**Product**
A radio-controlled tracked slope mower, with a petrol-driven cutter and electrically driven tracks. We make it and sell it from a catalogue to small grounds-care firms, orchards and councils.

**Why**
Banks and ditches are now cut by people on foot, who slip, or by ride-on machines, which roll. The operator should stand on level ground.

**Performance**
- Cutting width 500 mm, cutter speed 3,300 rpm
- Cutting height set from the transmitter, at least from 40 to 130 mm, with the cut staying level
- Works across banks of 35° and straight up and down 30°; holds its place there when stopped
- At least 2.5 km/h, also uphill
- On-board supply 24 V, with 2,000 W generated while mowing
- Control from 100 m away in open ground

**Limits**
- At most 1,100 mm long, 1,100 mm wide and 650 mm high, to load into a van and pass under branches
- At most 200 kg

**Use and safety**
- Outdoors, in rain, dust and wet clippings, over stones, roots and stumps
- A stop at the machine, or loss of the radio signal, must brake the tracks, stop the lift and stop the engine
- Guarding and thrown-object protection to the rotary mower standard, ISO 5395
- Small workshops must be able to change blades, tracks and batteries with hand tools

**Business**
- 500 machines a year
- Middle price: buyers compare prices, but a breakdown on a bank costs us more goodwill than a slightly dearer machine
- Processes and suppliers are open

The designer's answer:

**What the bank asks for**

1. **Traction.** I size for the full 200 kg. Climbing 30° with a rolling resistance of 0.15 takes 200 × 9.81 × (0.5 + 0.13) = 1,240 N. A ten-tooth sprocket on a 60 mm track pitch has a radius of 95.5 mm, so each side needs 59 N·m. The chosen gearmotor gives 78 N·m at 88 rpm, and 160 at peak. Ten links a turn make 3.2 km/h.

2. **Rough ground.** The frame's load case is the whole weight, 1,960 N, on a single wheel at the end of a track.

3. **Power.** At full speed that climb is 1.1 kW at the tracks, or about 1.6 kW electrical at 70 % efficiency. The 2 kW generator covers it, and the batteries cover peaks.

**Staying upright**

4. **Wide tracks, low weight.** The tracks are 150 mm wide and 794 mm apart between centres, on a body of 600 mm. With the centre of mass at an estimated 273 mm, the machine tips sideways at atan(397/273) = 55°. A narrower machine would leave less untouched grass beside the 500 mm cut, but stability matters more here.

5. **Batteries in the nose.** In the rear box they would be near the other electrics. But at 175 kg, moving 12 kg back by 745 mm shifts the centre of mass 51 mm, and the backward tipping angle falls from 44° to 38°. So two 12 V, 20 Ah batteries lie in the nose, and their leads run inside the sills.

6. **Raised sprockets.** At wheel height, the track motors would lie in the deck's path. With the sprocket axis at 299 mm and the gear case offset 63 mm upward, they clear the raised deck.

**A cutter that rises level**

7. **Engine on the deck.** An engine fixed to the frame would need a sliding shaft, or a belt that tolerates 120 mm of offset, and a separate cutter spindle. Here the 196 cc vertical-shaft engine rides on the deck and its crankshaft carries the cutter. The price is lifting about 44 kg.

8. **Parallelogram lift.** A deck hinged 300 mm from the crankshaft would tilt 24° over the same travel. Four 180 mm arms keep it level and turn 45° for 120 mm of height. The deck also swings 68 mm forward. Arms of 160 mm would swing it 80 mm and cut the gap between muffler guard and battery shield from 13 mm to about 3.

9. **Two push-only actuators.** At the top, 430 N × 179 mm needs 77 N·m; over a 61 mm lever that is 1,270 N. The pair gives 3,000 N. The rods are free to leave their nuts, so the deck can ride up over a stump until heels on the front cranks stop it. The 50 mm of travel takes about 8 s.

10. **Swinging blades.** Two hardened 42CrMo4 blades turn on sleeves at a radius of 160 mm and fold back when they strike. The sleeve's collar lets them pass under the bar. The tips run at 86 m/s.

**Heat beside the batteries**

11. The muffler has a ventilated guard. A bright galvanised shield stands 8 mm behind the battery tray and reaches 40 mm under it. Air rises through the gap.

**Carrying the tracks**

12. **Beams and outriggers.** Each side has three cast-iron wheels of 160 mm in a folded 4.76 mm channel. Two 76.2 × 44.45 × 3 tubes join it to the side plate. With the load on the front idler, the front tube takes 3,720 N; at 97 mm that makes 360 N·m, or 37 MPa. A post and a strut lead these moments up into the frame. The post's own centre is 111 mm from the track's; taken without the side plate's help, it sees about 205 MPa of bending stress and 10 of compression against 235. Shock and weld fatigue have still to be worked out, and the post thickened if they call for it.

13. **Track tension.** The front axle slides 40 mm in slots, pushed by blocks on M10 studs. That also gives the slack to lever a track on.

**Stopping everything**

14. One latching mushroom button drops both the main contactor and the control relay. Separate drive and control rails keep motors that are driven downhill from holding the controls alive. The brakes then close, the screw lift stays put and the ignition is earthed. A brake of 6 N·m before the 32:1 gears holds 192 N·m; 30° needs 47.

**Making 500 a year**

- Plates, deck and covers: laser-cut and folded steel, since the volume doesn't carry press tools. Side plates are S355, most other frame parts S235, covers DC01.
- Frame members: sawn tube, welded in a jig and powder coated.
- Wheels: sand cast in grey iron, then turned, with tread and bearing seats in one chucking.
- Pins, sleeves, hubs, axles: turned. Bores that welding would distort are finished afterwards.
- Flaps: rubber, cut on a steel-rule die.
- Bought: engine, generator, gearmotors, actuators, tracks, 6204 bearings, batteries, controllers, radio, lamps and fittings.

**Cables**

- Motor controllers, contactor and bus bars sit on the rear bulkhead; the control board has a sealed case on the floor behind it.
- Engine and generator leads have loops that follow the deck.
- The rear cover's harness has a plug and enough slack to set the cover aside.

**Assembly and service**

1. Weld and coat the frame.
2. Fit wheels, gearmotors and sprockets.
3. Hang the cranks, then the bare deck while a driver still reaches its bolts from the bay.
4. Fit actuators and tie rods, then generator and engine from above.
5. Fit pulleys, belt, guard and cutter from below.
6. Lever on and tension the tracks.
7. Fit the electrics; slide the batteries in from the front, wire them and add the heat shield.
8. Screw on hood and rear cover, with eight M6 screws each.

Blades come off from below with one M12 bolt and nut each.

**Check against the brief**

- Cut 500 mm at 3,300 rpm: met by the blades' circle and the engine's rated speed; for full generation, see 2,000 W below.
- Height 40 to 130 mm, level: met, 30 to 150 mm.
- Slopes of 35° and 30°: to be tested. Estimated static tipping is at 55° sideways and 44° backward, but grip, engine lubrication and fuel feed need trials on a bank. A tilt sensor on the control board stops the engine as the machine starts to go over; without one it would run on in a machine that rolls. Its angle, above 35°, is to be set in those trials.
- Holding when stopped: brake torque is sufficient; grip to be tested.
- 2.5 km/h uphill: met when driving, 3.2 km/h by the gearmotor's rating; to be tested while cutting thick grass.
- 24 V: met. 2,000 W while mowing: to be tested. That takes 2,000 / 28 = 72 A. A 70 A regulator would pass on only 1,960 W, so the one chosen is for 75 A, or 2,100 W. The generator is rated for 2,000 W; whether it covers the regulator's losses too has to be tested. Full generation takes over half the engine's torque, so thick grass uphill may pull the speed below 2.5 km/h. That stays open: the cutter's need must be worked out, and a stronger engine chosen if it exceeds what is left.
- Range of 100 m: to be tested. One antenna is outside the steel on the rear panel, a second in the bay.
- Size: met, 940 × 944 × 565 mm.
- Mass: not shown. 175 kg is an estimate; the parts as drawn add up to about 190 kg before cables, fuel and oil, against 200. They must be summed one by one, and side plates or wheels lightened if need be.
- Weather and impacts: to be tested.
- Stop: provided for, to be tested. Signal loss: not shown yet; the control board must then halt the controllers and the lift and earth the ignition, and its program has to be settled first. The stop is a red latching mushroom head of 30 mm on a yellow disc, since a flat 16 mm button would be hard to find and hit in a hurry.
- ISO 5395: missed, as the cutter has no brake and runs on for an estimated 6 s. The engine must have a spring-applied flywheel brake that closes whenever the ignition is earthed. Its torque has to be worked out for the run-on that ISO 5395 allows, and so has the release that holds it open while mowing. The model that follows doesn't have this brake yet, and it must be in before release. The rest is to be tested. The deck's end walls reach only 4 mm below the blades; rubber flaps hang 14 mm lower.
- Hand-tool service: met for blades, tracks and batteries; the heat shield must come off to reach the terminals.
- Middle price: not costed; that must be done before release.
- Muffler heat: the plastic cowl is only 9 mm above the guard and may come near its limit. Measure it, and the batteries, on the first machine.

design.py (build123d, millimetres) builds the pieces and their assembly, and ends with product, the parts list, where each made piece names the folder of its shop programs. Its other words: bodies: what moves as one, the first standing still; joins: how the copies of a body hold; joints: a tree, each at 0 in the pose drawn; loops: pins that close a linkage; couples: gears, screws, belts and cables; rolls: how it runs on the floor; cables: drawn only; order: each copy with the way it comes from, and how far; show: about six seconds of the product at work; along: threaded on before the wire is fixed; yearly: how many are made in a year; spec: the ratings, loads, sizes and flows of such a product; drives: what moves each axis; tools: tool points with their payload. Part 1 of 4:

FILE: design.py
"""Radio-controlled tracked slope mower: petrol engine, electric tracks, 500 mm cut. The lamps face -y; +x is the machine's left."""

import math
from functools import cache

from build123d import *


SIDES = (1, -1)  # left, right
UP, DOWN, AHEAD, BACK = (0, 0, 1), (0, 0, -1), (0, -1, 0), (0, 1, 0)
BOTTOM, TOP = (Align.CENTER, Align.CENTER, Align.MIN), (Align.CENTER, Align.CENTER, Align.MAX)

# Stock plate
COVER_T, BOX_T, DECK_T, PLATE_T, BAR_T, CUTTER_T, CRANK_T, SPROCKET_T = 1.9, 2.28, 3.42, 4.76, 6.35, 7.94, 9.53, 12.7
CLEAR = {3: 3.4, 4: 4.5, 6: 6.6, 8: 9, 10: 11, 12: 13}  # clearance holes by thread
PITCH = {3: 0.5, 4: 0.7, 6: 1, 8: 1.25, 10: 1.5, 12: 1.75}
HEXAGON = {4: (7, 2.8), 6: (10, 4), 8: (13, 5.3), 10: (16, 6.4), 12: (18, 7.5)}  # across flats, head height
CLINCH, CLINCH_SHANK = {4: (5.4, 7.9, 2), 6: (8.7, 11, 4)}, 0.9  # self-clinching nuts: hole, body, height

# Body, in side view as (y, z)
HALF = 300  # over the side plates
INNER = HALF - PLATE_T
NOSE_Y, NOSE_TOP, NOSE_LOW = -460, 454, 267
TOP_Z, HOOD_SLOPE, HOOD_R, HOOD_END = 562, 33, 620, 32
KNEE_Y = NOSE_Y + (TOP_Z - NOSE_TOP) / math.tan(math.radians(HOOD_SLOPE))
PANEL_Y, TAIL_Y, TAIL_TOP, TAIL_LOW = 415, 465, 503, 285
KEEL = [(-366, 245), (-281, 86), (237, 86), (328, 250)]
SPANNER_NOTCH = (58, 140)  # width and top, in the keel beside the inner tension nuts
WINDOW_RIM, WINDOW_LOW, PILLAR = 30, 326, (-87, -58)
REAR_WINDOW = [(-54, 361), (39, 361), (131, 530), (PILLAR[1], 530)]
SKIRT_END, SKIRT_Z, SKIRT_R = 392, (163, 264), 45
SILL, SILL_Y, SILL_TOP = (25.4, 50.8, 3), (-387, 104), 325  # width, height, wall
SILL_IN, SILL_X, SILL_Z, SILL_LOW = INNER - SILL[0], INNER - SILL[0] / 2, SILL_TOP - SILL[1] / 2, SILL_TOP - SILL[1]
DUCT_Z, SILL_PLUG = 286, (3, 10, 10)  # a battery lead runs in each sill, under its bosses; cap, spigot and hole of the end plugs
BOSS_D, BOSS_HOLE, WELD_CHAMFER = 19.9, 20, 2  # solid metal for the pivot bolts
RAIL, RAIL_Y = (31.75, 31.75, 1.9), (34, 272)
CONDUIT_D, CONDUIT_X, RAIL_TIE_Y = 10, 278, 78  # the actuators' leads, under the rails
CONDUIT_Z = TOP_Z - RAIL[1] - CONDUIT_D / 2
BUNDLE = {"engine": (-261, 522, 11), "actuator": (-272, 517, CONDUIT_D), "lamps": (-265, 512, 4)}  # x, z and diameter of the leads tied together on the right
BUNDLE_Y, PILLAR_TIE, TIE_STRAP = 222, (293, -108, 462), (4.8, 1.3)  # the second tie is given by the conduit in it
FLAT_TUBE, CROSS_Y = (50.8, 19.05, 3), (-357, 318)  # the cross members, under the sills and under the box
STRUT_ANGLE, STRUT_FOOT = 50, 18  # posts and struts of the same tube lead the outriggers' moment up to them
BRACE, BRACE_Z = (19.05, 19.05, 1.9), 440

# Hood and rear cover
COVER_HALF, COVER_R, LIP = INNER - 0.5, 1.9, 14
RIB_DEPTH, RIB_T = 26, BAR_T
HOOD_LINE = [(HOOD_END, TOP_Z - LIP), (HOOD_END, TOP_Z), (KNEE_Y, TOP_Z), (NOSE_Y, NOSE_TOP), (NOSE_Y, NOSE_LOW + 3)]
HOOD_RADII = [COVER_R, HOOD_R - COVER_T, COVER_R]
CROWN_Y = KNEE_Y + HOOD_R * math.tan(math.radians(HOOD_SLOPE / 2))  # where the roll begins
HOOD_SCREWS = [(-446, 293), (-406, 471), (-211, 540), (13, 548)]
REST, RESTS = (16, 4), [(-446, 275), (-72, 536)]  # size and corner; one under the foot of each rib, one in its notch
COVER_Y = 293
COVER_LINE = [(TAIL_Y, TAIL_LOW + 2), (TAIL_Y, TAIL_TOP), (PANEL_Y, TOP_Z), (COVER_Y, TOP_Z), (COVER_Y, TOP_Z - LIP)]
COVER_SCREWS = [(370, 548), (432, 521), (451, 339), (450, 296)]
VENT_FIRST, VENT_PITCH, VENT_X = 63, 53, 97  # along the roll from the crown, and across
DIAMOND = [(0, 0), (21, 21), (21, 50), (0, 30)]
CHEVRON, ARROW, ARROW_AT = (31, 24, 18), (25, 22, 34), 215  # half width, sweep, depth
TIE_HOLE, TIE_X, TIE_TOP_Y, TIE_ARC, TIE_NOSE_Z = 5, -263, -19, 327, 375  # cable ties of the lamp lead
LAMP_PLUG, LAMP_PLUG_AT = (11, 44), (-254, 112, 524)  # plug and socket, mated, which part the lead when the hood comes off
LAMP, LAMP_X, LAMP_Z, LAMP_SCREW, LAMP_HOLE = (112, 28, 7), 192, 351, 49, 8
FITTING_PITCH, FITTING_UP, FITTING_HOLES = 80, 43, [22, 16, 16, 16, 16, 16, 22]
SOCKET_SCREW, SOCKET_FLANGE = 21, 2.5
STOP_HEAD, STOP_LABEL = 30, (19.4, 45, 0.5)  # the mushroom head, and the yellow disc round its bezel: bore, diameter, thickness
RATING, RATING_AT, RATING_RIVET = (120, 68, 0.91), (227, 430), (54, 28)
RIVET_HOLE, RIVET_L = 3.4, 8

# Rear box
BOX_Y, BOX_FLOOR, BOX_R = 296, 289, 2.28
BOX_LINE = [(BOX_Y, TOP_Z - 4), (BOX_Y, BOX_FLOOR), (TAIL_Y - 3, BOX_FLOOR)]
BOX_NOTCH = (9, 28)  # for the cover's ribs
WALL_Y, FLOOR_Z = BOX_Y + BOX_T, BOX_FLOOR + BOX_T
GROMMET_HOLE, GROMMET_X, GROMMET_Z = 30, 253, (527, 389)
BATTERY_GROMMET, GENERATOR_GROMMET = (270, 314), (-215, 335)
GROMMETS = [(s * x, z) for x, z in (*[(GROMMET_X, z) for z in GROMMET_Z], BATTERY_GROMMET) for s in SIDES] + [GENERATOR_GROMMET]
SPARE_HOLES = [(20, 539, 16), (177, 525, 5)]
AERIAL_HOLE, SMA, SMA_PITCH = (-249, 498, 6.6), (6.35, 11), 0.706  # 1/4-36 thread and its length
# Units on the bulkhead, as x, z and half the span of their two screws
UNITS = {"left controller": (98, 497, 81), "right controller": (-98, 497, 81), "receiver": (-226, 469, 29), "contactor": (140, 349, 32), "relay": (52, 385, 27),
         "solenoid": (236, 469, 30), "control fuse": (194, 382, 30), "plus bar": (205, 324, 30), "minus bar": (0, 418, 30)}
BOARD, BOARD_R = (170, 100, 1.6), 3
BOARD_HOLES = [(80, 45), (-80, 45), (-80, -45), (80, -45), (19, 3), (22, -45)]
PLUGS = {"supply": (-62, 38), "left actuator": (-42, 38), "starter": (-22, 38), "ignition": (-2, 38), "lamps": (40, 38), "right actuator": (62, 38),
         "fan": (-66, -40), "left controller": (-52, -40), "display": (-36, -40), "generator lamp": (-22, -40), "start button": (-8, -40), "lamp button": (6, -40),
         "right controller": (44, -40), "receiver": (62, -40)}  # on the control board
CASE, CASE_WALL, CASE_LID, CASE_EAR, CASE_SCREWS, BOARD_UP = (200, 120, 75), 3, 15, 107, (186, 106), 9  # the board's sealed case
# Where each lead passes its membrane in an end wall of the case: side, lane, height, diameter
ENTRIES = {"supply": (1, -38, 36, 6), "left actuator": (1, -20, 48, CONDUIT_D), "starter": (1, -2, 36, 4), "left controller": (1, 43, 38, 3),
           "display": (1, 34, 44, 3), "generator lamp": (1, 34, 50, 3), "start button": (1, 28, 44, 3), "lamp button": (1, 28, 50, 3),
           "right actuator": (-1, -38, 48, CONDUIT_D), "lamps": (-1, -22, 36, 4), "ignition": (-1, -4, 48, BUNDLE["engine"][2]), "fan": (-1, 19, 34, 3),
           "right controller": (-1, 42, 46, 3), "receiver": (-1, 34, 38, 3)}
FLOOR_Y, AIR_X = 401, 220  # on the floor: the case in the middle, filter, regulator and fan on the right, and the outlet's filter on the left
FAN, FAN_T, FAN_HOLES, FILTER_T, SINK_H, LOUVRE = 120, 25, 105, 10, 48, (92, 6, 10, 9)  # slot length, width, pitch, count
PANEL_PLUG, PANEL_PLUG_AT = (44, 28, 56), (137, 420, 29)  # the socket of the rear cover's harness; x, y and half the span of its screws

# Batteries, lying in the nose so that the weight is amid the tracks
BATTERY, BATTERY_FRONT, TERMINAL, TERMINAL_POCKET = (181, 77, 167), -448, (76, 26, 5), (29, 25, 14)
TRAY_Y, TRAY_Z, TRAY_X, TRAY_LIP = BATTERY_FRONT + BATTERY[2] / 2, SILL_LOW + COVER_T, 232, (10.5, 52)  # they slide in over the front lip; the rear one carries the heat shield
TRAY_HALF = BATTERY[2] / 2 + 2 + COVER_T
TRAY_LINE = [(-TRAY_HALF, TRAY_LIP[0]), (-TRAY_HALF, 0), (TRAY_HALF, 0), (TRAY_HALF, TRAY_LIP[1])]
STRAP_Y, STRAP_W, STRAP_FOOT = CROSS_Y[0], 30, 27
PAD, PAD_L, PAD_X, PAD_Z = (5, 3.5), 60, 115, 42  # free and squeezed; on the batteries' tops and at their ends
STRAP_HALF, STRAP_H = BATTERY[0] + PAD[1], BATTERY[1] + PAD[1]
STRAP_LINE = [(-STRAP_HALF - STRAP_FOOT, 0), (-STRAP_HALF, 0), (-STRAP_HALF, STRAP_H), (STRAP_HALF, STRAP_H), (STRAP_HALF, 0), (STRAP_HALF + STRAP_FOOT, 0)]
STRAP_STUD, WELD_STUD = STRAP_HALF + 18, (6, 16, 7.5)  # ISO 13918 PT: thread, length, flange
MAIN_FUSE = (213, -416, 25)  # x, y and half the span of its screws

# Heat shield, about the tray's lower rear edge. Air from under the nose rises between it and the tray
TRAY_BACK, SHIELD_T, SHIELD_GAP = TRAY_Y + TRAY_HALF, 1.52, 8
SHIELD_HALF, SHIELD_TOP, SHIELD_UNDER, SHIELD_LIP = 182, 84, 40, 12  # it reaches under the tray, and its lip turns the warm air back
SHIELD_STEP, SHIELD_EAR, SHIELD_EAR_W, SHIELD_STUD = 187, 222, 40, (208, 38)  # an ear at each end steps down at 45 degrees to the tray's lip; its stud as x, z
SHIELD_OUT = SHIELD_GAP + SHIELD_T
SHIELD_LINE = [(-SHIELD_UNDER, -SHIELD_OUT), (SHIELD_OUT, -SHIELD_OUT), (SHIELD_OUT, SHIELD_TOP), (SHIELD_OUT + SHIELD_LIP, SHIELD_TOP)]
SHIELD_END = [(SHIELD_EAR, SHIELD_T), (SHIELD_STEP + SHIELD_GAP, SHIELD_T), (SHIELD_STEP, SHIELD_OUT)]
SHIELD_PLAN = SHIELD_END + [(-x, y) for x, y in SHIELD_END[::-1]]

# Tracks and wheels
TRACK_X, TRACK_W, LINKS, BELT_T, CORD, LUG_H = 397, 150, 31, 16, 8, 17
BAND_W, BAND_H, LINK_PHASE, CROSS_RIB = 22, 4, 12, (26, 1.6, 0.8)  # a moulded cross on the band at each link: arm, width, height
LUG = [(13, -9), (27, -9), (35, -4), (46, -6), (56, -15), (75, -15), (75, 6), (58, 8), (53, 23), (30, 23), (25, 11), (13, 11)]
POCKET, HORN, HORN_X = (18, 32, 15), (14, 24, 19), 29  # for the sprocket's teeth and either side of the wheels
WHEEL_R, TREAD_W, RIM_R, WEB_T, HUB_R, HUB_HALF, LIP_D = 80, 40, 72, 8, 33, 35, 41
WEB_FILLET, WHEEL_GRIP = 4, (60, 12)
AXLE_Z = WHEEL_R + BELT_T + LUG_H
WHEEL_Y = (-302.5, 0, 272)  # the front idler stands where the track is taut
BEARING, SEAT_TIGHT, SEAT_EASY, COLLAR = (20, 47, 14), 0.02, 0.014, (25, 18)  # 6204: the turning ring in N7, the still one on g6
CIRCLIP = (49.5, 1.75, 1.85)  # DIN 472 47: groove diameter, ring, groove width
CIRCLIP_Z = COLLAR[1] / 2 + BEARING[2]
BEAM_HALF, BEAM_TOP, BEAM_END_R, BEAM_SPAN, BEAM_R = 42, 41, 30, (-198, 194), 4.76
BEAM_LINE = [(BEAM_HALF, -BEAM_END_R), (BEAM_HALF, BEAM_TOP), (-BEAM_HALF, BEAM_TOP), (-BEAM_HALF, -BEAM_END_R)]
WHEEL_SLOT, TENSION_SLOT, TENSION_AHEAD = (46, 152), 40, 10  # 30 back to lever the track on, 10 ahead as it stretches
AXLE_L, AXLE_BORE = 72, 12.5
SPACER, SPACER_D, SPACER_BORE = (34, 4, 10), 26, 20.24  # collar diameter, collar, neck; it spreads the bolt's clamp over the beam's slot
OUTRIGGER, OUTRIGGER_Y, OUTRIGGER_Z = (76.2, 44.45, 3), (-80, 180), AXLE_Z + 5  # through the side plate
BLOCK, BLOCK_NOSE, STUD_X, STUD_L, STUD_IN = (54, 38.1, 31.75), 18, 18, 120, 14
BLOCK_BORE = (20, 13)
TENSION_LUG, TENSION_LUG_Y = (36, 46), -186

# Track drive
TEETH, LINK = 10, 60
SPROCKET_R = TEETH * LINK / (2 * math.pi) - CORD
TOOTH = (22, 9, 14)  # root, tip, height
LIGHTENING = (56, 30, 62)  # radius, width, degrees
DRIVE, MOTOR_UP = (173, 299), 63
MOTOR_D, MOTOR_END, MOTOR_HOLE, FLANGE_R, FLANGE_T = 100, 160, 106, 58, 12
GEAR_BOLTS = [(-46, 4), (46, 4), (-32, -36), (32, -36)]
SHAFT_D, KEY, KEYWAY = 25, (8, 7, 4), 3.3  # DIN 6885: width, height, depth in the shaft; depth in the hub
SPROCKET_HUB = (56, 24, 50)  # diameter, length up to the disc, spigot
SEAT_X = TRACK_X - SPROCKET_T / 2 - SPROCKET_HUB[1]
SPIGOT_L = SPROCKET_T + 4

# Deck lift
PIVOT_Y, PIVOT_Z, LIFT = (-309, 15), 306, 120
ARM, ARM_DROP = 180, 7  # long, so that the engine stays well behind the batteries as the deck swings down
ARM_END = (ARM * math.cos(math.radians(ARM_DROP)), -ARM * math.sin(math.radians(ARM_DROP)))
LIFT_TURN = math.degrees(math.asin((LIFT - ARM_END[1]) / ARM)) - ARM_DROP
TIE_AT, PUSH_AT, TUBE_AT = (-34, 105), (-25, 60), (-77, 68)  # from the pivot
ARM_END_R = 14  # of the cranks' ends and the deck's lugs, which rise under the track motors
CRANK_ARM = [(0, 0, 24), (*ARM_END, ARM_END_R), (122, 110, -110), (*TIE_AT, 14)]
HEEL = (-60, -19.5, 10)  # of the front cranks: it meets the cross member just past the top of the lift
CHEEK = [(-86, 91), (-102, 70), (-91, 46), (-6, 41), (-15, 73)]
TUBE, TUBE_HOLE = (22.225, 2.3), 22.6
BUSH, BUSH_TIGHT = (16, 18, 10), 0.04
SLEEVE, JOURNAL_D = (25, 11, 13), BUSH[0] - 0.1  # collar diameter, collar, journal, on which the bush floats 3; its bolt is drawn up to 45 N m
CRANK_X = SILL_IN - SLEEVE[1] - SLEEVE[2] / 2
LUG_X = CRANK_X - CRANK_T / 2 - SLEEVE[1] - SLEEVE[2] / 2
CHEEK_X = HALF + 3 + PLATE_T / 2
ACTUATOR_X, ACTUATOR_AT, ACTUATOR_SHUT, EYE_W = 285.5, (-72, 374), 212, 18
# The actuators only push: inside, the rod stands loose on its nut. So the deck rides up over what it meets, as far as the heels let it
ANCHOR_X = ACTUATOR_X - EYE_W / 2 - 0.8 - PLATE_T / 2
PIN_D, PIN_HOLE, PIN_HEAD, PIN_GROOVE, PIN_END, CENTRE_HOLE = 8, 8.2, (14, 3), (6, 0.75), 3, 2.2
ROD_PIN_GRIP = CHEEK_X + PLATE_T / 2 - CRANK_X + CRANK_T / 2 + 0.5
ANCHOR_PIN_GRIP = HALF - ANCHOR_X + PLATE_T / 2 + 0.5
CLEVIS, CLEVIS_HOLE = (20, 10, 60), 10.2  # DIN 71752 G10 x 40: square, pin and slot, pin to end
TIE_D, TIE_THREAD, TIE_IN = 11.112, 28, 14
TIE_L = PIVOT_Y[1] - PIVOT_Y[0] - 2 * (CLEVIS[2] - TIE_IN)

# Deck and cutter, about the crankshaft and from the deck's top face
ENGINE_Y, DECK_Z, CUT_Z, CUT_D = 24, 250, 150, 500
DECK_HALF, DECK_REACH, DECK_R = 268, 300, 3.42  # to the sides, and ahead and behind
DECK_SIDE, DECK_END = 112, 104  # all four walls end below the blades
DECK_CORNER = 8
ENGINE_BOLTS = [(101.5 * math.cos(math.radians(a)), 101.5 * math.sin(math.radians(a))) for a in (30, 150, 270)]  # three M8 on a 203 circle
CRANK_HOLE, GENERATOR_HOLE, GENERATOR_BOLTS = 70, 40, (180, 50)
BELT_SLOT = (15, 22)  # inward to fit the belt, outward to tighten it
DECK_LUG_FOOT, DECK_LUG_TAB, TAB_PLAY = 60, 30, 0.4
EXHAUST_AT, EXHAUST_D, EXHAUST_HOLE = (-122, -150), 22, 28  # the muffler blows down through the deck
FLAP, FLAP_R, FLAP_HOLE, FLAP_BOLTS, FLAP_DOWN, STRIP_W = (520, 46, 5), 5, 7, (160, 4), 84, 24
PULLEY_D, PULLEY_W = (132, 106), 22  # pitch diameters
V_BELT, V_GROOVE = (11, 8, 3.3, 36), 12  # pitch width, height, top over pitch line, angle as it lies bent; groove depth
GENERATOR_Y = 182.6  # where the belt, 740 on its pitch line, is taut
SHOULDER = -9
GENERATOR_SHAFT, GENERATOR_KEY, GENERATOR_KEYWAY = 17, (5, 5, 3), 2.3
GUARD_HALF, GUARD_DEPTH, GUARD_FLANGE, GUARD_Y, GUARD_HOLE, GUARD_CORNER = 75, 44, 23, (-116, 268), 66, 4.5  # a pan, shut by the deck
GUARD_ENDS = [(GUARD_Y[0] - GUARD_FLANGE, -COVER_T), (GUARD_Y[0], -COVER_T), (GUARD_Y[0], -GUARD_DEPTH),
              (GUARD_Y[1], -GUARD_DEPTH), (GUARD_Y[1], -COVER_T), (GUARD_Y[1] + GUARD_FLANGE, -COVER_T)]
GUARD_SIDES = [(-GUARD_HALF, -0.3), (-GUARD_HALF, -GUARD_DEPTH), (GUARD_HALF, -GUARD_DEPTH), (GUARD_HALF, -0.3)]
GUARD_BOLTS = [(s * 50, y) for s in SIDES for y in (GUARD_Y[0] - 13, GUARD_Y[1] + 13)]
BLADE_T, BLADE_W, BLADE_AT, BLADE_EDGE, BLADE_BEVEL, BLADE_LAND = 3.42, 50, 160, 25, 30, 0.4
BLADE_L = math.sqrt((CUT_D / 2) ** 2 - (BLADE_W / 2) ** 2) - BLADE_AT
WING_X, WING_L, WING_ANGLE, WING_R = (40, 76), 20, 20, 9
# The blade's sleeve, as diameter and length. The collar lifts the bar clear of the wing, so that a struck blade swings right round; its bolt is drawn up to 80 N m
BLADE_JOURNAL, BLADE_COLLAR, BLADE_SPIGOT = (22, BLADE_T + 0.5), (30, 10), (17.9, 7)
BLADE_HOLE, BAR_HOLE, BAR_CHAMFER, THICK_WASHER = 22.4, 18, 0.5, (13, 35, 5)  # DIN 6340
BAR_UP = BLADE_JOURNAL[1] + BLADE_COLLAR[1]
BAR_Z = CUT_Z - DECK_Z + BAR_UP
BAR_R = (40, 27)
BLADE_HUB_D, BLADE_HUB_L = 60, SHOULDER - PULLEY_W - BAR_Z - CUTTER_T
DOWEL, DOWEL_HOLE, DOWEL_AT, DOWEL_IN = (8, 20), 7.97, 21.5, 14
CLIP_AT, CLIP_D, CLIP_SCREW = (185, 190), 15, 16  # the P-clip of the engine's leads: bundle, and from it to the screw
CLIP_BOLT = (CLIP_AT[0] + CLIP_SCREW, CLIP_AT[1])

# Worked out
CROSS_Z = (SILL_LOW - FLAT_TUBE[1] / 2, BOX_FLOOR - FLAT_TUBE[1] / 2)
POST_X, POST_LOW = INNER - FLAT_TUBE[1] / 2, OUTRIGGER_Z - OUTRIGGER[1] / 2
STRUT_WAY = Vector(0, math.cos(math.radians(STRUT_ANGLE)), math.sin(math.radians(STRUT_ANGLE)))
STRUT_L = (BOX_FLOOR - FLAT_TUBE[1] - OUTRIGGER_Z) / STRUT_WAY.Z
PUSH = (PIVOT_Y[0] + PUSH_AT[0], PIVOT_Z + PUSH_AT[1])
ACTUATOR_L = math.dist(PUSH, ACTUATOR_AT)
ACTUATOR_WAY = Vector(0, PUSH[0] - ACTUATOR_AT[0], PUSH[1] - ACTUATOR_AT[1]).normalized()
SLOPE = Vector(0, PANEL_Y - TAIL_Y, TOP_Z - TAIL_TOP).normalized()
PANEL = Plane(Vector(0, TAIL_Y, TAIL_TOP) + SLOPE * FITTING_UP, x_dir=(-1, 0, 0), z_dir=SLOPE.cross(Vector(1, 0, 0)))
FITTINGS = [PANEL.location * Pos((k - 3) * FITTING_PITCH, 0) for k in range(len(FITTING_HOLES))]


# ---------------------------------------------------------------- outlines shared by several pieces

def toward(point, length, angle):
    return point[0] + length * math.cos(angle), point[1] + length * math.sin(angle)


def normals(circles):
    """The outward direction of each straight of a line drawn taut round circles (x, y, r), counter-clockwise; a negative r is a hollow."""
    return [math.atan2(b[1] - a[1], b[0] - a[0]) - math.acos((a[2] - b[2]) / math.dist(a[:2], b[:2])) for a, b in zip(circles, circles[1:] + circles[:1])]


def wrapped(circles):
    """The face inside that line."""
    ways, edges = normals(circles), []
    for k, (circle, following) in enumerate(zip(circles, circles[1:] + circles[:1])):
        r, start, end = circle[2], ways[k - 1], ways[k]
        sweep = (end - start) % math.tau - (math.tau if r < 0 else 0)
        edges.append(Edge.make_three_point_arc(*(toward(circle, r, start + f * sweep) for f in (0, 0.5, 1))))
        edges.append(Edge.make_line(toward(circle, r, end), toward(following, following[2], end)))
    return Face(Wire(edges))


def folds(line, t, radii):
    """Each bend of a sheet that lies to the left of a line of corners: centre, signed radius of the line, heading before it, turn."""
    headings = [math.atan2(b[1] - a[1], b[0] - a[0]) for a, b in zip(line, line[1:])]
    for corner, before, after, inside in zip(line[1:], headings, headings[1:], radii):
        turn = (after - before + math.pi) % math.tau - math.pi
        r = inside + t if turn > 0 else -inside
        yield toward(toward(corner, -r * math.tan(turn / 2), before), r, before + math.pi / 2), r, before, turn


def folded(line, t, radii):
    """The section of that sheet."""
    bends, skins = list(folds(line, t, radii)), []
    for depth in (0, t):
        here = first = toward(line[0], depth, bends[0][2] + math.pi / 2)
        edges = []
        for centre, r, heading, turn in bends:
            arc = [toward(centre, r - depth, heading + f * turn - math.pi / 2) for f in (0, 0.5, 1)]
            edges += [Edge.make_line(here, arc[0]), Edge.make_three_point_arc(*arc)]
            here = arc[2]
        last = toward(line[-1], depth, heading + turn + math.pi / 2)
        skins.append((first, last, edges + [Edge.make_line(here, last)]))
    (a, b, near), (c, d, far) = skins
    return Face(Wire(near + [Edge.make_line(b, d)] + far + [Edge.make_line(c, a)]))


def body_outline(inset, low, corner=0):
    """The side view of hood and rear cover, so far inside their skin, closed below by the given corners."""
    with BuildSketch() as outline:
        Polygon((KNEE_Y - TOP_Z / math.tan(math.radians(HOOD_SLOPE)), 0), (TAIL_Y, 0), (TAIL_Y, TAIL_TOP), (PANEL_Y, TOP_Z), (KNEE_Y, TOP_Z), align=None)
        if inset:
            offset(amount=-inset, kind=Kind.INTERSECTION)
        fillet(outline.vertices().sort_by_distance((KNEE_Y, TOP_Z))[0], HOOD_R - inset)
        Polygon(*between(NOSE_Y + inset, TAIL_Y + 10, 0), align=None, mode=Mode.INTERSECT)
        if corner:
            fillet([outline.vertices().sort_by_distance(p)[0] for p in ((NOSE_Y, NOSE_TOP), (PANEL_Y, TOP_Z), (TAIL_Y, TAIL_TOP))], corner)
        Polygon(*low, align=None, mode=Mode.INTERSECT)
    return outline.sketch


def between(y0, y1, z0, z1=TOP_Z + 10):
    return [(y0, z0), (y1, z0), (y1, z1), (y0, z1)]


def vents():
    """Each opening in the hood's roll, as corners (across, along the roll from the crown)."""
    rows = [VENT_FIRST + k * VENT_PITCH for k in range(4)]
    shapes = [[(s * (VENT_X + x), at + y) for x, y in DIAMOND] for s in SIDES for at in rows]
    for at, (half, back, depth) in [(at + 3, CHEVRON) for at in rows[:3]] + [(ARROW_AT, ARROW)]:
        shapes.append([(0, at), (half, at + back), (half, at + back + depth), (0, at + depth), (-half, at + back + depth), (-half, at + back)])
    return shapes


def on_roll(along):
    """The plane that touches the hood so far down its roll."""
    a = along / HOOD_R
    return Plane((0, CROWN_Y - HOOD_R * math.sin(a), TOP_Z - HOOD_R * (1 - math.cos(a))), x_dir=(-1, 0, 0), z_dir=(0, -math.sin(a), math.cos(a)))


def grid(spans, at=(0, 0)):
    return [(at[0] + a * spans[0] / 2, at[1] + b * spans[1] / 2) for a in SIDES for b in SIDES]


def square_tube(size, length):
    width, height, wall = size
    with BuildPart() as tube:
        with BuildSketch():
            RectangleRounded(width, height, 2 * wall)
            RectangleRounded(width - 2 * wall, height - 2 * wall, wall, mode=Mode.SUBTRACT)
        extrude(amount=length)
    return tube.part


def turned(profile):
    """A round piece from its half section (radius, z)."""
    with BuildPart() as piece:
        with BuildSketch(Plane.XZ):
            Polygon(*profile, align=None)
        revolve(axis=Axis.Z)
    return piece.part


def keyway(bore, width, depth, length):
    """A hub's keyway, toward +x."""
    return Solid.make_box(bore / 2 + depth, width, length, Plane((0, -width / 2, 0)))


# ---------------------------------------------------------------- welded frame

def make_side_plate():
    low = [(NOSE_Y - 9, NOSE_LOW + 2), *KEEL, (TAIL_Y + 9, TAIL_LOW + 2), (TAIL_Y + 9, TOP_Z + 9), (NOSE_Y - 9, TOP_Z + 9)]
    shape, opening = body_outline(0, low, COVER_R + COVER_T), body_outline(WINDOW_RIM, between(NOSE_Y, PILLAR[0], WINDOW_LOW))
    with BuildSketch() as windows:
        add(opening)
        Polygon(*REAR_WINDOW, align=None)
        fillet([windows.vertices().sort_by_distance(p)[0] for p in (*REAR_WINDOW, (NOSE_Y, NOSE_TOP), (NOSE_Y, WINDOW_LOW), (PILLAR[0], WINDOW_LOW), (PILLAR[0], TOP_Z))], 9)
    with BuildPart() as plate:
        with BuildSketch() as flat:
            add(shape)
            fillet([flat.vertices().sort_by_distance(p)[0] for p in (*KEEL, (NOSE_Y, NOSE_LOW), (TAIL_Y, TAIL_LOW))], 5)
            add(windows.sketch, mode=Mode.SUBTRACT)
            with Locations((TENSION_LUG_Y, KEEL[1][1])):
                RectangleRounded(SPANNER_NOTCH[0], 2 * (SPANNER_NOTCH[1] - KEEL[1][1]), 15, mode=Mode.SUBTRACT)
            with Locations(*[(y, OUTRIGGER_Z - TAB_PLAY / 2) for y in OUTRIGGER_Y]):
                RectangleRounded(OUTRIGGER[0] + TAB_PLAY, OUTRIGGER[1] + TAB_PLAY, 2 * OUTRIGGER[2], mode=Mode.SUBTRACT)
            for holes, d in ((HOOD_SCREWS + COVER_SCREWS, CLEAR[6] + 0.4), ([(PIVOT_Y[0], PIVOT_Z)], CLEAR[12]), ([ACTUATOR_AT], PIN_HOLE + 0.1),
                             ([(DRIVE[0], DRIVE[1] + MOTOR_UP)], MOTOR_HOLE), ([(DRIVE[0] + y, DRIVE[1] + z) for y, z in GEAR_BOLTS], CLEAR[8])):
                with Locations(*holes):
                    Circle(d / 2, mode=Mode.SUBTRACT)
        extrude(amount=PLATE_T / 2, both=True)
    return plate.part


def make_skirt():
    """Its slanted edge butts on the strut."""
    corner = 2 * FLAT_TUBE[2]
    half = FLAT_TUBE[0] / 2 - corner + math.sqrt(corner ** 2 - (corner - DECK_T) ** 2)
    edge = [(OUTRIGGER_Y[1] + ((z - OUTRIGGER_Z) * STRUT_WAY.Y + half) / STRUT_WAY.Z, z) for z in SKIRT_Z]
    with BuildPart() as skirt:
        with BuildSketch() as flat:
            Polygon(edge[0], *[(SKIRT_END, z) for z in SKIRT_Z], edge[1], align=None)
            fillet(flat.vertices().sort_by_distance((SKIRT_END, SKIRT_Z[0]))[0], SKIRT_R)
            fillet(flat.vertices().group_by(Axis.Y)[-1] + flat.vertices().group_by(Axis.X)[0], 5)
        extrude(amount=DECK_T / 2, both=True)
    return skirt.part


def make_sill():
    tube = square_tube(SILL, SILL_Y[1] - SILL_Y[0])
    with BuildPart() as sill:
        add(tube)
        with BuildSketch(Plane.YZ):
            with Locations(*[(SILL_Z - PIVOT_Z, y - SILL_Y[0]) for y in PIVOT_Y]):
                Circle(BOSS_HOLE / 2)
        extrude(amount=SILL[0], both=True, mode=Mode.SUBTRACT)
    return sill.part


def sill_boss(bore):
    with BuildPart() as boss:
        with BuildSketch():
            Circle(BOSS_D / 2)
            Circle(bore / 2, mode=Mode.SUBTRACT)
        extrude(amount=SILL[0])
        chamfer(boss.edges().filter_by(GeomType.CIRCLE).group_by(SortBy.RADIUS)[-1], WELD_CHAMFER)
    return boss.part


def make_front_boss():
    return sill_boss(AXLE_BORE)


def make_rear_boss():
    """Tapped M12: the track lies outside, so its bolt goes in from the bay."""
    return sill_boss(12)


def make_rail():
    return square_tube(RAIL, RAIL_Y[1] - RAIL_Y[0])


def make_cross_member():
    return square_tube(FLAT_TUBE, 2 * INNER)


def make_post():
    return square_tube(FLAT_TUBE, SILL_LOW - POST_LOW)


def make_strut():
    """From the rear outrigger, at z = 0, to its mitre under the cross member."""
    tube = square_tube(FLAT_TUBE, STRUT_FOOT + STRUT_L + FLAT_TUBE[0])
    with BuildPart() as strut:
        with Locations((0, 0, -STRUT_FOOT)):
            add(tube)
        split(bisect_by=Plane((0, 0, STRUT_L), z_dir=(-STRUT_WAY.Y, 0, STRUT_WAY.Z)), keep=Keep.BOTTOM)
    return strut.part


def make_hood_rest():
    with BuildPart() as rest:
        with BuildSketch():
            RectangleRounded(REST[0], REST[0], REST[1])
        extrude(amount=BAR_T)
    return rest.part


def make_brace():
    return square_tube(BRACE, 2 * INNER)


def make_outrigger():
    return square_tube(OUTRIGGER, TRACK_X - BEAM_HALF - INNER)


def bulkhead_holes():
    """x, z and diameter of the holes in the bulkhead."""
    return [(*p, GROMMET_HOLE) for p in GROMMETS] + SPARE_HOLES + [AERIAL_HOLE] + [(*p, CLINCH[4][0]) for p in unit_screws()]


def unit_screws():
    return [(x + s * span, z) for x, z, span in UNITS.values() for s in SIDES]


def louvres():
    """The middle of each air slot in the floor, under the two filters."""
    return [(s * AIR_X, FLOOR_Y + (k - (LOUVRE[3] - 1) / 2) * LOUVRE[2]) for s in SIDES for k in range(LOUVRE[3])]


def air_screws(s):
    """The corners of the outlet's filter (1), or of the inlet's filter, the regulator and the fan (-1)."""
    return grid((FAN_HOLES, FAN_HOLES), (s * AIR_X, FLOOR_Y))


def case_screws():
    """Of the board's case and of the panel's socket."""
    return [(s * CASE_EAR, FLOOR_Y) for s in SIDES] + ears(*PANEL_PLUG_AT)


def ears(x, y, span):
    return [(x, y + s * span) for s in SIDES]


def make_box():
    with BuildPart() as box:
        with BuildSketch(Plane.YZ):
            add(folded(BOX_LINE, BOX_T, [BOX_R]))
        extrude(amount=INNER, both=True)
        with BuildSketch(Plane.XZ.offset(-BOX_Y)):
            for x, z, d in bulkhead_holes():
                with Locations((x, z)):
                    Circle(d / 2)
        extrude(amount=-BOX_T, mode=Mode.SUBTRACT)
        with BuildSketch(Plane.XY.offset(BOX_FLOOR)):
            with Locations(*louvres()):
                SlotOverall(*LOUVRE[:2])
            with Locations(*air_screws(1), *case_screws()):
                Circle(CLINCH[4][0] / 2)
            with Locations(*air_screws(-1)):
                Circle(CLEAR[4] / 2)
            with Locations(*[(s * INNER, BOX_LINE[-1][0]) for s in SIDES]):
                Rectangle(2 * BOX_NOTCH[0], 2 * BOX_NOTCH[1])
        extrude(amount=BOX_T, mode=Mode.SUBTRACT)
    return box.part


def make_battery_tray():
    with BuildPart() as tray:
        with BuildSketch(Plane.YZ):
            add(folded(TRAY_LINE, COVER_T, [COVER_R] * 2))
        extrude(amount=TRAY_X, both=True)
        with Locations(*[(x, y - TRAY_Y) for x, y in ears(*MAIN_FUSE)]):
            Cylinder(CLINCH[4][0] / 2, COVER_T, align=BOTTOM, mode=Mode.SUBTRACT)
    return tray.part


def make_battery_strap():
    with BuildPart() as strap:
        with BuildSketch(Plane.YZ):
            add(folded(STRAP_LINE, DECK_T, [DECK_R] * 4))
        extrude(amount=STRAP_W / 2, both=True)
        with Locations(*[(0, s * STRAP_STUD) for s in SIDES]):
            Cylinder(WELD_STUD[2] / 2 + 0.5, 4 * DECK_T, mode=Mode.SUBTRACT)
    return strap.part


def make_heat_shield():
    """Left bright, so that it neither takes nor gives much radiant heat."""
    with BuildPart() as shield:
        with BuildSketch(Plane.YZ):
            add(folded(SHIELD_LINE, SHIELD_T, [SHIELD_T] * 2))
        extrude(amount=SHIELD_HALF, both=True)
        with BuildSketch(Plane.XY.offset(TRAY_LIP[1])):
            add(folded(SHIELD_PLAN, SHIELD_T, [SHIELD_T] * 4))
        extrude(amount=-SHIELD_EAR_W)
        ear_ends, flange_ends = shield.edges().filter_by(Axis.Y).group_by(Axis.X), shield.edges().filter_by(Axis.Z).group_by(Axis.Y)
        fillet(ear_ends[0] + ear_ends[-1] + flange_ends[0] + flange_ends[-1], 3)
        with BuildSketch(Plane.XZ):
            with Locations(*[(s * SHIELD_STUD[0], SHIELD_STUD[1]) for s in SIDES]):
                Circle(WELD_STUD[2] / 2 + 0.5)
        extrude(amount=-SHIELD_T, mode=Mode.SUBTRACT)
    return shield.part


def beam_leg():
    """One leg of the beam below its bend, with the axles at height 0."""
    front = WHEEL_Y[0] - TENSION_AHEAD
    with BuildSketch() as leg:
        with Locations(((front + WHEEL_Y[2]) / 2, 0)):
            SlotCenterToCenter(WHEEL_Y[2] - front, 2 * BEAM_END_R)
        Polygon(*between(*BEAM_SPAN, 0, BEAM_TOP), align=None)
        with Locations((front + TENSION_SLOT / 2, 0)):
            SlotCenterToCenter(TENSION_SLOT, CLEAR[12], mode=Mode.SUBTRACT)
        with Locations(*[(y, 0) for y in WHEEL_Y[1:]]):
            Circle(CLEAR[12] / 2, mode=Mode.SUBTRACT)
    return leg.sketch


def make_beam():
    """Along x, with the axles along y."""
    leg = beam_leg()
    with BuildPart() as beam:
        with BuildSketch(Plane.YZ):
            add(folded(BEAM_LINE, PLATE_T, [BEAM_R] * 2))
        extrude(amount=2 * WHEEL_Y[2], both=True)
        with BuildSketch(Plane.XZ):
            add(leg)
        extrude(amount=2 * BEAM_HALF, both=True, mode=Mode.INTERSECT)
        with BuildSketch(Plane.XY.offset(BEAM_TOP)):
            with Locations((WHEEL_Y[1], 0)):
                RectangleRounded(WHEEL_SLOT[1], WHEEL_SLOT[0], 5)
        extrude(amount=-PLATE_T, mode=Mode.SUBTRACT)
    return beam.part


def make_tension_lug():
    with BuildPart() as lug:
        with BuildSketch() as flat:
            Rectangle(*TENSION_LUG, align=(Align.MIN, Align.CENTER))
            fillet(flat.vertices().group_by(Axis.X)[-1], 3)
            with Locations((STUD_X, 0)):
                Circle(CLEAR[10] / 2, mode=Mode.SUBTRACT)
        extrude(amount=CRANK_T / 2, both=True)
    return lug.part


def make_anchor():
    """The inner bearer of an actuator's rear pin."""
    foot = SILL_TOP - ACTUATOR_AT[1]
    with BuildPart() as anchor:
        with BuildSketch() as flat:
            Polygon((-14, foot), (40, foot), (11, 12), (-14, 12), align=None)
            fillet(flat.vertices().group_by(Axis.Y)[-1], 8)
            Circle(PIN_HOLE / 2, mode=Mode.SUBTRACT)
        extrude(amount=PLATE_T / 2, both=True)
    return anchor.part


# ---------------------------------------------------------------- hood and rear cover

def make_hood():
    with BuildPart() as hood:
        with BuildSketch(Plane.YZ):
            add(folded(HOOD_LINE, COVER_T, HOOD_RADII))
        extrude(amount=COVER_HALF, both=True)
        for corners in vents():
            middle = sum(along for _, along in corners) / len(corners)
            with BuildSketch(on_roll(middle)):
                Polygon(*[(x, along - middle) for x, along in corners], align=None)
            extrude(amount=3 * COVER_T, both=True, mode=Mode.SUBTRACT)
        with Locations(on_roll(TIE_ARC).location * Pos(-TIE_X, 0), Location((TIE_X, TIE_TOP_Y, TOP_Z))):
            Cylinder(TIE_HOLE / 2, 4 * COVER_T, mode=Mode.SUBTRACT)
        with BuildSketch(Plane.XZ.offset(-NOSE_Y)):
            with Locations((0, TIE_NOSE_Z)):
                Circle(TIE_HOLE / 2)
            with Locations(*[(s * LAMP_X, LAMP_Z) for s in SIDES]):
                Circle(LAMP_HOLE / 2)  # the lamp's lead
                with GridLocations(2 * LAMP_SCREW, 0, 2, 1):
                    Circle(CLEAR[4] / 2)
        extrude(amount=-COVER_T, mode=Mode.SUBTRACT)
    return hood.part


def cover_rib(span, screws, notches=()):
    """A rib under a cover's edge, tapped M6 for the screws through the side plate."""
    outer, inner = body_outline(COVER_T, span, 2 * COVER_R), body_outline(RIB_DEPTH, between(NOSE_Y, TAIL_Y, 100))
    with BuildPart() as rib:
        with BuildSketch():
            add(outer)
            add(inner, mode=Mode.SUBTRACT)
            with Locations(*screws):
                Circle(6 / 2, mode=Mode.SUBTRACT)
            for at in notches:
                with Locations(at):
                    RectangleRounded(REST[0] + 0.8, REST[0], REST[1], mode=Mode.SUBTRACT)
        extrude(amount=RIB_T / 2, both=True)
    return rib.part


def make_hood_rib():
    return cover_rib(between(NOSE_Y, HOOD_END - 6, RESTS[0][1] + REST[0] / 2), HOOD_SCREWS, RESTS[1:])


def make_cover_rib():
    return cover_rib(between(COVER_SCREWS[0][0] - 50, TAIL_Y, TAIL_LOW + 1), COVER_SCREWS)


def rating_rivets():
    return grid((2 * RATING_RIVET[0], 2 * RATING_RIVET[1]), RATING_AT)


def make_rear_cover():
    with BuildPart() as cover:
        with BuildSketch(Plane.YZ):
            add(folded(COVER_LINE, COVER_T, [COVER_R] * 3))
        extrude(amount=COVER_HALF, both=True)
        for place, d in zip(FITTINGS, FITTING_HOLES):
            with Locations(place):
                Cylinder((d + 0.3) / 2, 4 * COVER_T, mode=Mode.SUBTRACT)
        with Locations(*[FITTINGS[-1] * Pos(s * SOCKET_SCREW, 0) for s in SIDES]):
            Cylinder(CLEAR[3] / 2, 4 * COVER_T, mode=Mode.SUBTRACT)
        with BuildSketch(Plane.XZ.offset(-TAIL_Y)):
            with Locations(*rating_rivets()):
                Circle(RIVET_HOLE / 2)
        extrude(amount=COVER_T, mode=Mode.SUBTRACT)
    return cover.part


def make_rating_plate():
    with BuildPart() as plate:
        with BuildSketch():
            RectangleRounded(*RATING[:2], 2)
            with GridLocations(2 * RATING_RIVET[0], 2 * RATING_RIVET[1], 2, 2):
                Circle(RIVET_HOLE / 2, mode=Mode.SUBTRACT)
        extrude(amount=RATING[2])
    return plate.part


# ---------------------------------------------------------------- tracks and wheels

def track_circles(out):
    """Front idler, rear idler and sprocket, so far outside the track's inner face."""
    return [(WHEEL_Y[0], AXLE_Z, WHEEL_R + out), (WHEEL_Y[2], AXLE_Z, WHEEL_R + out), (*DRIVE, SPROCKET_R + out)]


def track_places(shift):
    """A plane on the cord line at each link, x across the track and z outward; shift in links."""
    circles = track_circles(CORD)
    ways, stretches = normals(circles), []
    for k in (2, 0, 1):
        circle, following = circles[k], circles[(k + 1) % 3]
        stretches.append((circle[2] * ((ways[k] - ways[k - 1]) % math.tau), circle, ways[k - 1], True))
        stretches.append((math.dist(toward(circle, circle[2], ways[k]), toward(following, following[2], ways[k])), circle, ways[k], False))
    loop, places = sum(s[0] for s in stretches), []
    for link in range(LINKS):
        run = (LINK_PHASE + (link + shift) * loop / LINKS) % loop
        for length, circle, way, bent in stretches:
            if run <= length:
                break
            run -= length
        way += run / circle[2] if bent else 0
        point = toward(toward(circle, circle[2], way), 0 if bent else run, way + math.pi / 2)
        places.append(Plane((0, *point), x_dir=(1, 0, 0), z_dir=(0, math.cos(way), math.sin(way))).location)
    return places

def make_track():
    sunk = 4
    with BuildPart() as lug:
        with BuildSketch(Plane.XY.offset(BELT_T - CORD - sunk)):
            Polygon(*LUG, align=None)
        extrude(amount=LUG_H + sunk, taper=9)
    with BuildPart() as horn:
        with BuildSketch(Plane.XY.offset(sunk - CORD)):
            Rectangle(*HORN[:2])
        extrude(amount=-HORN[2] - sunk, taper=10)
    with BuildPart() as cross:
        with BuildSketch(Plane.XY.offset(BELT_T + BAND_H + CROSS_RIB[2] - CORD)):
            for turn in (45, -45):
                Rectangle(*CROSS_RIB[:2], rotation=turn)
        extrude(amount=-sunk)
    with BuildPart() as track:
        for width, out in ((TRACK_W, BELT_T), (BAND_W, BELT_T + BAND_H)):
            with BuildSketch(Plane.YZ):
                add(wrapped(track_circles(out)))
                add(wrapped(track_circles(0)), mode=Mode.SUBTRACT)
            extrude(amount=width / 2, both=True)
        with Locations(*track_places(0.25), *[place * Rot(0, 0, 180) for place in track_places(0.75)]):
            add(lug.part.moved(Pos(-0.5, 0)))
        with Locations(*[place * Pos(s * HORN_X, 0) for place in track_places(0.5) for s in SIDES]):
            add(horn.part)
        with Locations(*track_places(0.5)):
            add(cross.part)
        with Locations(*[place * Pos(0, 0, POCKET[2] - CORD) for place in track_places(0)]):
            Box(POCKET[0], POCKET[1], POCKET[2] + sunk, align=TOP, mode=Mode.SUBTRACT)
        split(bisect_by=Plane.XY)  # the lugs flatten on the ground
    return track.part


def wheel_face(hub):
    """One cast side of the wheel from the hub's end out to the rim, with 3 degrees of draft."""
    lean = math.tan(math.radians(3))
    return [(HUB_R - (hub - WEB_T / 2) * lean, hub), (HUB_R, WEB_T / 2), (RIM_R, WEB_T / 2), (RIM_R + (TREAD_W - WEB_T) / 2 * lean, TREAD_W / 2)]


def wheel_bore():
    """From the circlip's side in to the lip."""
    seat, groove, lip = (BEARING[1] - SEAT_TIGHT) / 2, CIRCLIP[0] / 2, LIP_D / 2
    return [(seat + 1, HUB_HALF), (seat, HUB_HALF - 1), (seat, CIRCLIP_Z + CIRCLIP[2]), (groove, CIRCLIP_Z + CIRCLIP[2]), (groove, CIRCLIP_Z),
            (seat, CIRCLIP_Z), (seat, -CIRCLIP_Z), (lip, -CIRCLIP_Z), (lip, -HUB_HALF)]


def wheel_grip():
    """The turned end of the hub, on the lip's side."""
    r, length = WHEEL_GRIP[0] / 2, WHEEL_GRIP[1]
    return [(r - 1, -HUB_HALF), (r, 1 - HUB_HALF), (r, length - HUB_HALF), (HUB_R, length - HUB_HALF)]


def make_wheel():
    half = wheel_face(HUB_HALF) + [(WHEEL_R, TREAD_W / 2)]
    with BuildPart() as wheel:
        with BuildSketch(Plane.XZ) as section:
            Polygon(*wheel_bore(), *[(r, -z) for r, z in half], *half[::-1], align=None)
            fillet([v for v in section.vertices() if abs(abs(v.Y) - WEB_T / 2) < 0.01], WEB_FILLET)
            Polygon(*wheel_grip(), (HUB_R, -HUB_HALF), align=None, mode=Mode.SUBTRACT)
        revolve(axis=Axis.Z)
    return wheel.part


def axle_profile():
    seat, end, collar = (BEARING[0] - SEAT_EASY) / 2, AXLE_L / 2, COLLAR[1] / 2
    half = [(AXLE_BORE / 2, end), (seat - 0.8, end), (seat, end - 0.8), (seat, collar), (COLLAR[0] / 2, collar)]
    return half + [(r, -z) for r, z in half[::-1]]


def make_axle():
    return turned(axle_profile())


def sleeve_outside(size, d):
    """A collar, and a journal or neck of diameter d."""
    r, collar = size[0] / 2, size[1]
    return [(r, 0), (r, collar), (d / 2, collar), (d / 2, collar + size[2] - 0.4), (d / 2 - 0.4, collar + size[2])]


def sleeve(outside, bore):
    return turned(outside + [(bore / 2, outside[-1][1]), (bore / 2, 0)])


def make_wheel_spacer():
    return sleeve(sleeve_outside(SPACER, SPACER_D), SPACER_BORE)


def tension_block(through):
    """Along x toward its stud, with the axle bolt along z."""
    with BuildPart() as block:
        with Locations((-BLOCK_NOSE, 0)):
            Box(*BLOCK, align=(Align.MIN, Align.CENTER, Align.MIN))
        Cylinder(through / 2, BLOCK[2], align=BOTTOM, mode=Mode.SUBTRACT)
        with Locations(Plane((BLOCK[0] - BLOCK_NOSE, 0, STUD_X), z_dir=(1, 0, 0))):
            Cylinder(10 / 2, STUD_IN + 2, align=TOP, mode=Mode.SUBTRACT)
            Cylinder(8.5 / 2, STUD_IN + 7, align=TOP, mode=Mode.SUBTRACT)
    return block.part


def make_outer_tension_block():
    plain = tension_block(CLEAR[12])
    with BuildPart() as block:
        add(plain)
        with Locations((0, 0, BLOCK[2])):
            Cylinder(BLOCK_BORE[0] / 2, BLOCK_BORE[1], align=TOP, mode=Mode.SUBTRACT)
    return block.part


def make_inner_tension_block():
    return tension_block(12)


def make_sprocket():
    root, tip, height = TOOTH
    radius, width, sweep = LIGHTENING
    with BuildPart() as sprocket:
        with BuildSketch() as flat:
            Circle(SPROCKET_R)
            with PolarLocations(SPROCKET_R, TEETH):
                Polygon((-2, -root / 2 - 1), (height, -tip / 2), (height, tip / 2), (-2, root / 2 + 1), align=None)
            fillet(flat.vertices().filter_by(lambda v: math.hypot(v.X, v.Y) > SPROCKET_R + 1), 3)
            for k in range(3):
                SlotArc(Edge.make_circle(radius, start_angle=120 * k, end_angle=120 * k + sweep), width, mode=Mode.SUBTRACT)
            Circle((SPROCKET_HUB[2] + 0.4) / 2, mode=Mode.SUBTRACT)
        extrude(amount=SPROCKET_T / 2, both=True)
    return sprocket.part


def bored(outside, bore):
    """A half section from its outside, first end to last, closed through a chamfered bore."""
    low, high = outside[0][1], outside[-1][1]
    return outside + [(bore / 2 + 0.5, high), (bore / 2, high - 0.5), (bore / 2, low + 0.5), (bore / 2 + 0.5, low)]


def keyed_hub(outside, bore, key, depth):
    blank = turned(bored(outside, bore))
    with BuildPart() as hub:
        add(blank)
        add(keyway(bore, key[0], depth, outside[-1][1]), mode=Mode.SUBTRACT)
    return hub.part


def sprocket_hub_outside():
    r, length, spigot = SPROCKET_HUB[0] / 2, SPROCKET_HUB[1], SPROCKET_HUB[2] / 2
    return [(r - 1, 0), (r, 1), (r, length), (spigot, length), (spigot, length + SPIGOT_L - 1), (spigot - 1, length + SPIGOT_L)]


def make_sprocket_hub():
    return keyed_hub(sprocket_hub_outside(), SHAFT_D, KEY, KEYWAY)


# ---------------------------------------------------------------- deck lift

def crank(circles, holes):
    with BuildPart() as plate:
        with BuildSketch():
            add(wrapped(circles))
            for at, d in [((0, 0), BUSH[1]), (ARM_END, CLEAR[12]), (TIE_AT, CLEVIS_HOLE), *holes]:
                with Locations(at):
                    Circle(d / 2, mode=Mode.SUBTRACT)
        extrude(amount=CRANK_T / 2, both=True)
    return plate.part


def make_front_crank():
    return crank([HEEL, *CRANK_ARM[1:], (*TUBE_AT, 21)], [(PUSH_AT, PIN_HOLE), (TUBE_AT, TUBE_HOLE)])


def make_rear_crank():
    return crank(CRANK_ARM, [])


def make_cheek():
    with BuildPart() as cheek:
        with BuildSketch() as flat:
            Polygon(*CHEEK, align=None)
            fillet(flat.vertices(), 4)
            with Locations(PUSH_AT):
                Circle(PIN_HOLE / 2, mode=Mode.SUBTRACT)
        extrude(amount=PLATE_T / 2, both=True)
    return cheek.part


def make_crank_tube():
    with BuildPart() as tube:
        with BuildSketch():
            Circle(TUBE[0] / 2)
            Circle(TUBE[0] / 2 - TUBE[1], mode=Mode.SUBTRACT)
        extrude(amount=CHEEK_X - PLATE_T / 2, both=True)
    return tube.part


def make_pivot_sleeve():
    return sleeve(sleeve_outside(SLEEVE, JOURNAL_D), AXLE_BORE)


def pin_outside(grip):
    """From the head to the tip, with the groove for a DIN 6799 clip."""
    r, groove, head = (PIN_D - 0.05) / 2, PIN_GROOVE[0] / 2, PIN_HEAD[0] / 2
    end = grip + PIN_GROOVE[1] + PIN_END
    return [(head - 0.6, -PIN_HEAD[1]), (head, 0.6 - PIN_HEAD[1]), (head, 0), (r, 0), (r, grip), (groove, grip), (groove, grip + PIN_GROOVE[1]),
            (r, grip + PIN_GROOVE[1]), (r, end - 0.8), (r - 0.8, end)]


def pin(grip):
    outside = pin_outside(grip)
    end = outside[-1][1]
    return turned(outside + [(CENTRE_HOLE * math.tan(math.radians(30)), end), (0, end - CENTRE_HOLE), (0, outside[0][1])])


def make_rod_pin():
    return pin(ROD_PIN_GRIP)


def make_anchor_pin():
    return pin(ANCHOR_PIN_GRIP)


def tie_rod_end():
    """M10, from the tip inward."""
    end = TIE_L / 2
    return [(4, end), (5, end - 1), (5, end - TIE_THREAD), (TIE_D / 2, end - TIE_THREAD - 0.6)]


def make_tie_rod():
    half = [(0, TIE_L / 2), *tie_rod_end()]
    return turned(half + [(r, -z) for r, z in half[::-1]])


# ---------------------------------------------------------------- deck and cutter

def deck_line(half, drop):
    return [(half, -drop), (half, 0), (-half, 0), (-half, -drop)]


def deck_cutouts():
    """The openings in the deck's top."""
    with BuildSketch() as cutouts:
        Circle(CRANK_HOLE / 2)
        with Locations(*ENGINE_BOLTS):
            Circle(CLEAR[8] / 2)
        with Locations((0, GENERATOR_Y + (BELT_SLOT[1] - BELT_SLOT[0]) / 2)):
            SlotCenterToCenter(sum(BELT_SLOT), GENERATOR_HOLE, rotation=90)
            with GridLocations(*GENERATOR_BOLTS, 2, 2):
                SlotCenterToCenter(sum(BELT_SLOT), CLEAR[8], rotation=90)
        with Locations(*GUARD_BOLTS):
            Circle(CLINCH[6][0] / 2)
        with Locations(CLIP_BOLT):
            Circle(CLEAR[6] / 2)
        with Locations(EXHAUST_AT):
            Circle(EXHAUST_HOLE / 2)
        with Locations(*[(s * LUG_X, y + ARM_END[0] - ENGINE_Y) for s in SIDES for y in PIVOT_Y]):
            Rectangle(CRANK_T + TAB_PLAY, DECK_LUG_TAB + TAB_PLAY)
    return cutouts.sketch


def flap_bolts():
    return [(k - (FLAP_BOLTS[1] - 1) / 2) * FLAP_BOLTS[0] for k in range(FLAP_BOLTS[1])]


def make_deck():
    cutouts = deck_cutouts()
    with BuildPart() as deck:
        for plane, line, length in ((Plane.XZ, deck_line(DECK_HALF, DECK_SIDE), DECK_REACH), (Plane.YZ, deck_line(DECK_REACH, DECK_END), DECK_HALF)):
            with BuildSketch(plane):
                add(folded(line, DECK_T, [DECK_R] * 2))
            extrude(amount=length - DECK_CORNER, both=True)
        extrude(cutouts, amount=-DECK_T, mode=Mode.SUBTRACT)
        with BuildSketch(Plane.XZ):
            with Locations(*[(x, -FLAP_DOWN) for x in flap_bolts()]):
                Circle(CLEAR[6] / 2)
        extrude(amount=DECK_REACH, both=True, mode=Mode.SUBTRACT)
    return deck.part


def make_deck_lug():
    foot = DECK_Z - PIVOT_Z - ARM_END[1]
    with BuildPart() as lug:
        with BuildSketch() as flat:
            Polygon((-DECK_LUG_FOOT / 2, foot), (DECK_LUG_FOOT / 2, foot), (16, ARM_END_R), (-16, ARM_END_R), align=None)
            fillet(flat.vertices().group_by(Axis.Y)[-1], 16)
            with Locations((0, foot)):
                Rectangle(DECK_LUG_TAB, 2 * DECK_T)
            Circle(BUSH[1] / 2, mode=Mode.SUBTRACT)
        extrude(amount=CRANK_T / 2, both=True)
    return lug.part


def make_flap():
    with BuildPart() as flap:
        with BuildSketch():
            with Locations((0, STRIP_W / 2 - FLAP[1] / 2)):
                RectangleRounded(*FLAP[:2], FLAP_R)
            with Locations(*[(x, 0) for x in flap_bolts()]):
                Circle(FLAP_HOLE / 2, mode=Mode.SUBTRACT)
        extrude(amount=FLAP[2])
    return flap.part


def make_flap_strip():
    with BuildPart() as strip:
        with BuildSketch():
            RectangleRounded(FLAP[0], STRIP_W, FLAP_R)
            with Locations(*[(x, 0) for x in flap_bolts()]):
                Circle(FLAP_HOLE / 2, mode=Mode.SUBTRACT)
        extrude(amount=DECK_T)
    return strip.part


def make_belt_guard():
    """Hanging from z = 0."""
    with BuildPart() as guard:
        with BuildSketch(Plane.YZ):
            add(folded(GUARD_ENDS, COVER_T, [COVER_R] * 4))
        extrude(amount=GUARD_HALF - GUARD_CORNER, both=True)
        with BuildSketch(Plane.XZ.offset(-sum(GUARD_Y) / 2)):
            add(folded(GUARD_SIDES, COVER_T, [COVER_R] * 2))
        extrude(amount=(GUARD_Y[1] - GUARD_Y[0]) / 2 - GUARD_CORNER, both=True)
        with BuildSketch():
            Circle(GUARD_HOLE / 2)
            with Locations(*GUARD_BOLTS):
                Circle(CLEAR[6] / 2 + 0.4)
        extrude(amount=-GUARD_DEPTH, mode=Mode.SUBTRACT)
    return guard.part


def pulley_outside(pitch_d):
    """With one groove for an A-section belt, to ISO 4183: 34 degrees up to a pitch diameter of 118, and 38 above."""
    width, _, over, _ = V_BELT
    slope = math.tan(math.radians((34 if pitch_d <= 118 else 38) / 2))
    r, middle, top = pitch_d / 2 + over, PULLEY_W / 2, width + 2 * over * slope
    floor = top / 2 - V_GROOVE * slope
    return [(r - 0.5, 0), (r, 0.5), (r, middle - top / 2), (r - V_GROOVE, middle - floor), (r - V_GROOVE, middle + floor), (r, middle + top / 2), (r, PULLEY_W - 0.5), (r - 0.5, PULLEY_W)]


def make_engine_pulley():
    return keyed_hub(pulley_outside(PULLEY_D[0]), SHAFT_D, KEY, KEYWAY)


def make_generator_pulley():
    return keyed_hub(pulley_outside(PULLEY_D[1]), GENERATOR_SHAFT, GENERATOR_KEY, GENERATOR_KEYWAY)


def blade_hub_outside():
    r = BLADE_HUB_D / 2
    return [(r - 1, 0), (r, 1), (r, BLADE_HUB_L - 1), (r - 1, BLADE_HUB_L)]


def make_blade_hub():
    blank = keyed_hub(blade_hub_outside(), SHAFT_D, KEY, KEYWAY)
    with BuildPart() as hub:
        add(blank)
        with Locations(*[(0, s * DOWEL_AT) for s in SIDES]):
            Cylinder(DOWEL_HOLE / 2, DOWEL_IN + 2, align=BOTTOM, mode=Mode.SUBTRACT)
    return hub.part


def make_blade_bar():
    with BuildPart() as bar:
        with BuildSketch():
            for s in SIDES:
                add(wrapped([(0, 0, BAR_R[0]), (s * BLADE_AT, 0, BAR_R[1])]))
            Circle(CLEAR[10] / 2, mode=Mode.SUBTRACT)
            with GridLocations(2 * BLADE_AT, 0, 2, 1):
                Circle(BAR_HOLE / 2, mode=Mode.SUBTRACT)
            with GridLocations(0, 2 * DOWEL_AT, 1, 2):
                Circle(DOWEL[0] / 2 + 0.2, mode=Mode.SUBTRACT)
        extrude(amount=CUTTER_T)
        chamfer([edge for edge in bar.edges().group_by(Axis.Z)[0].filter_by(GeomType.CIRCLE) if math.isclose(2 * edge.radius, BAR_HOLE)], BAR_CHAMFER)
    return bar.part


def wing_line():
    knee = (BLADE_W / 2 + 6, 0)
    return [(0, 0), knee, toward(knee, WING_L, math.radians(WING_ANGLE))]


def blade_outline():
    with BuildSketch() as outline:
        Circle(BLADE_W / 2)
        Rectangle(BLADE_L, BLADE_W, align=(Align.MIN, Align.CENTER))
        Circle(BLADE_HOLE / 2, mode=Mode.SUBTRACT)
    return outline.sketch
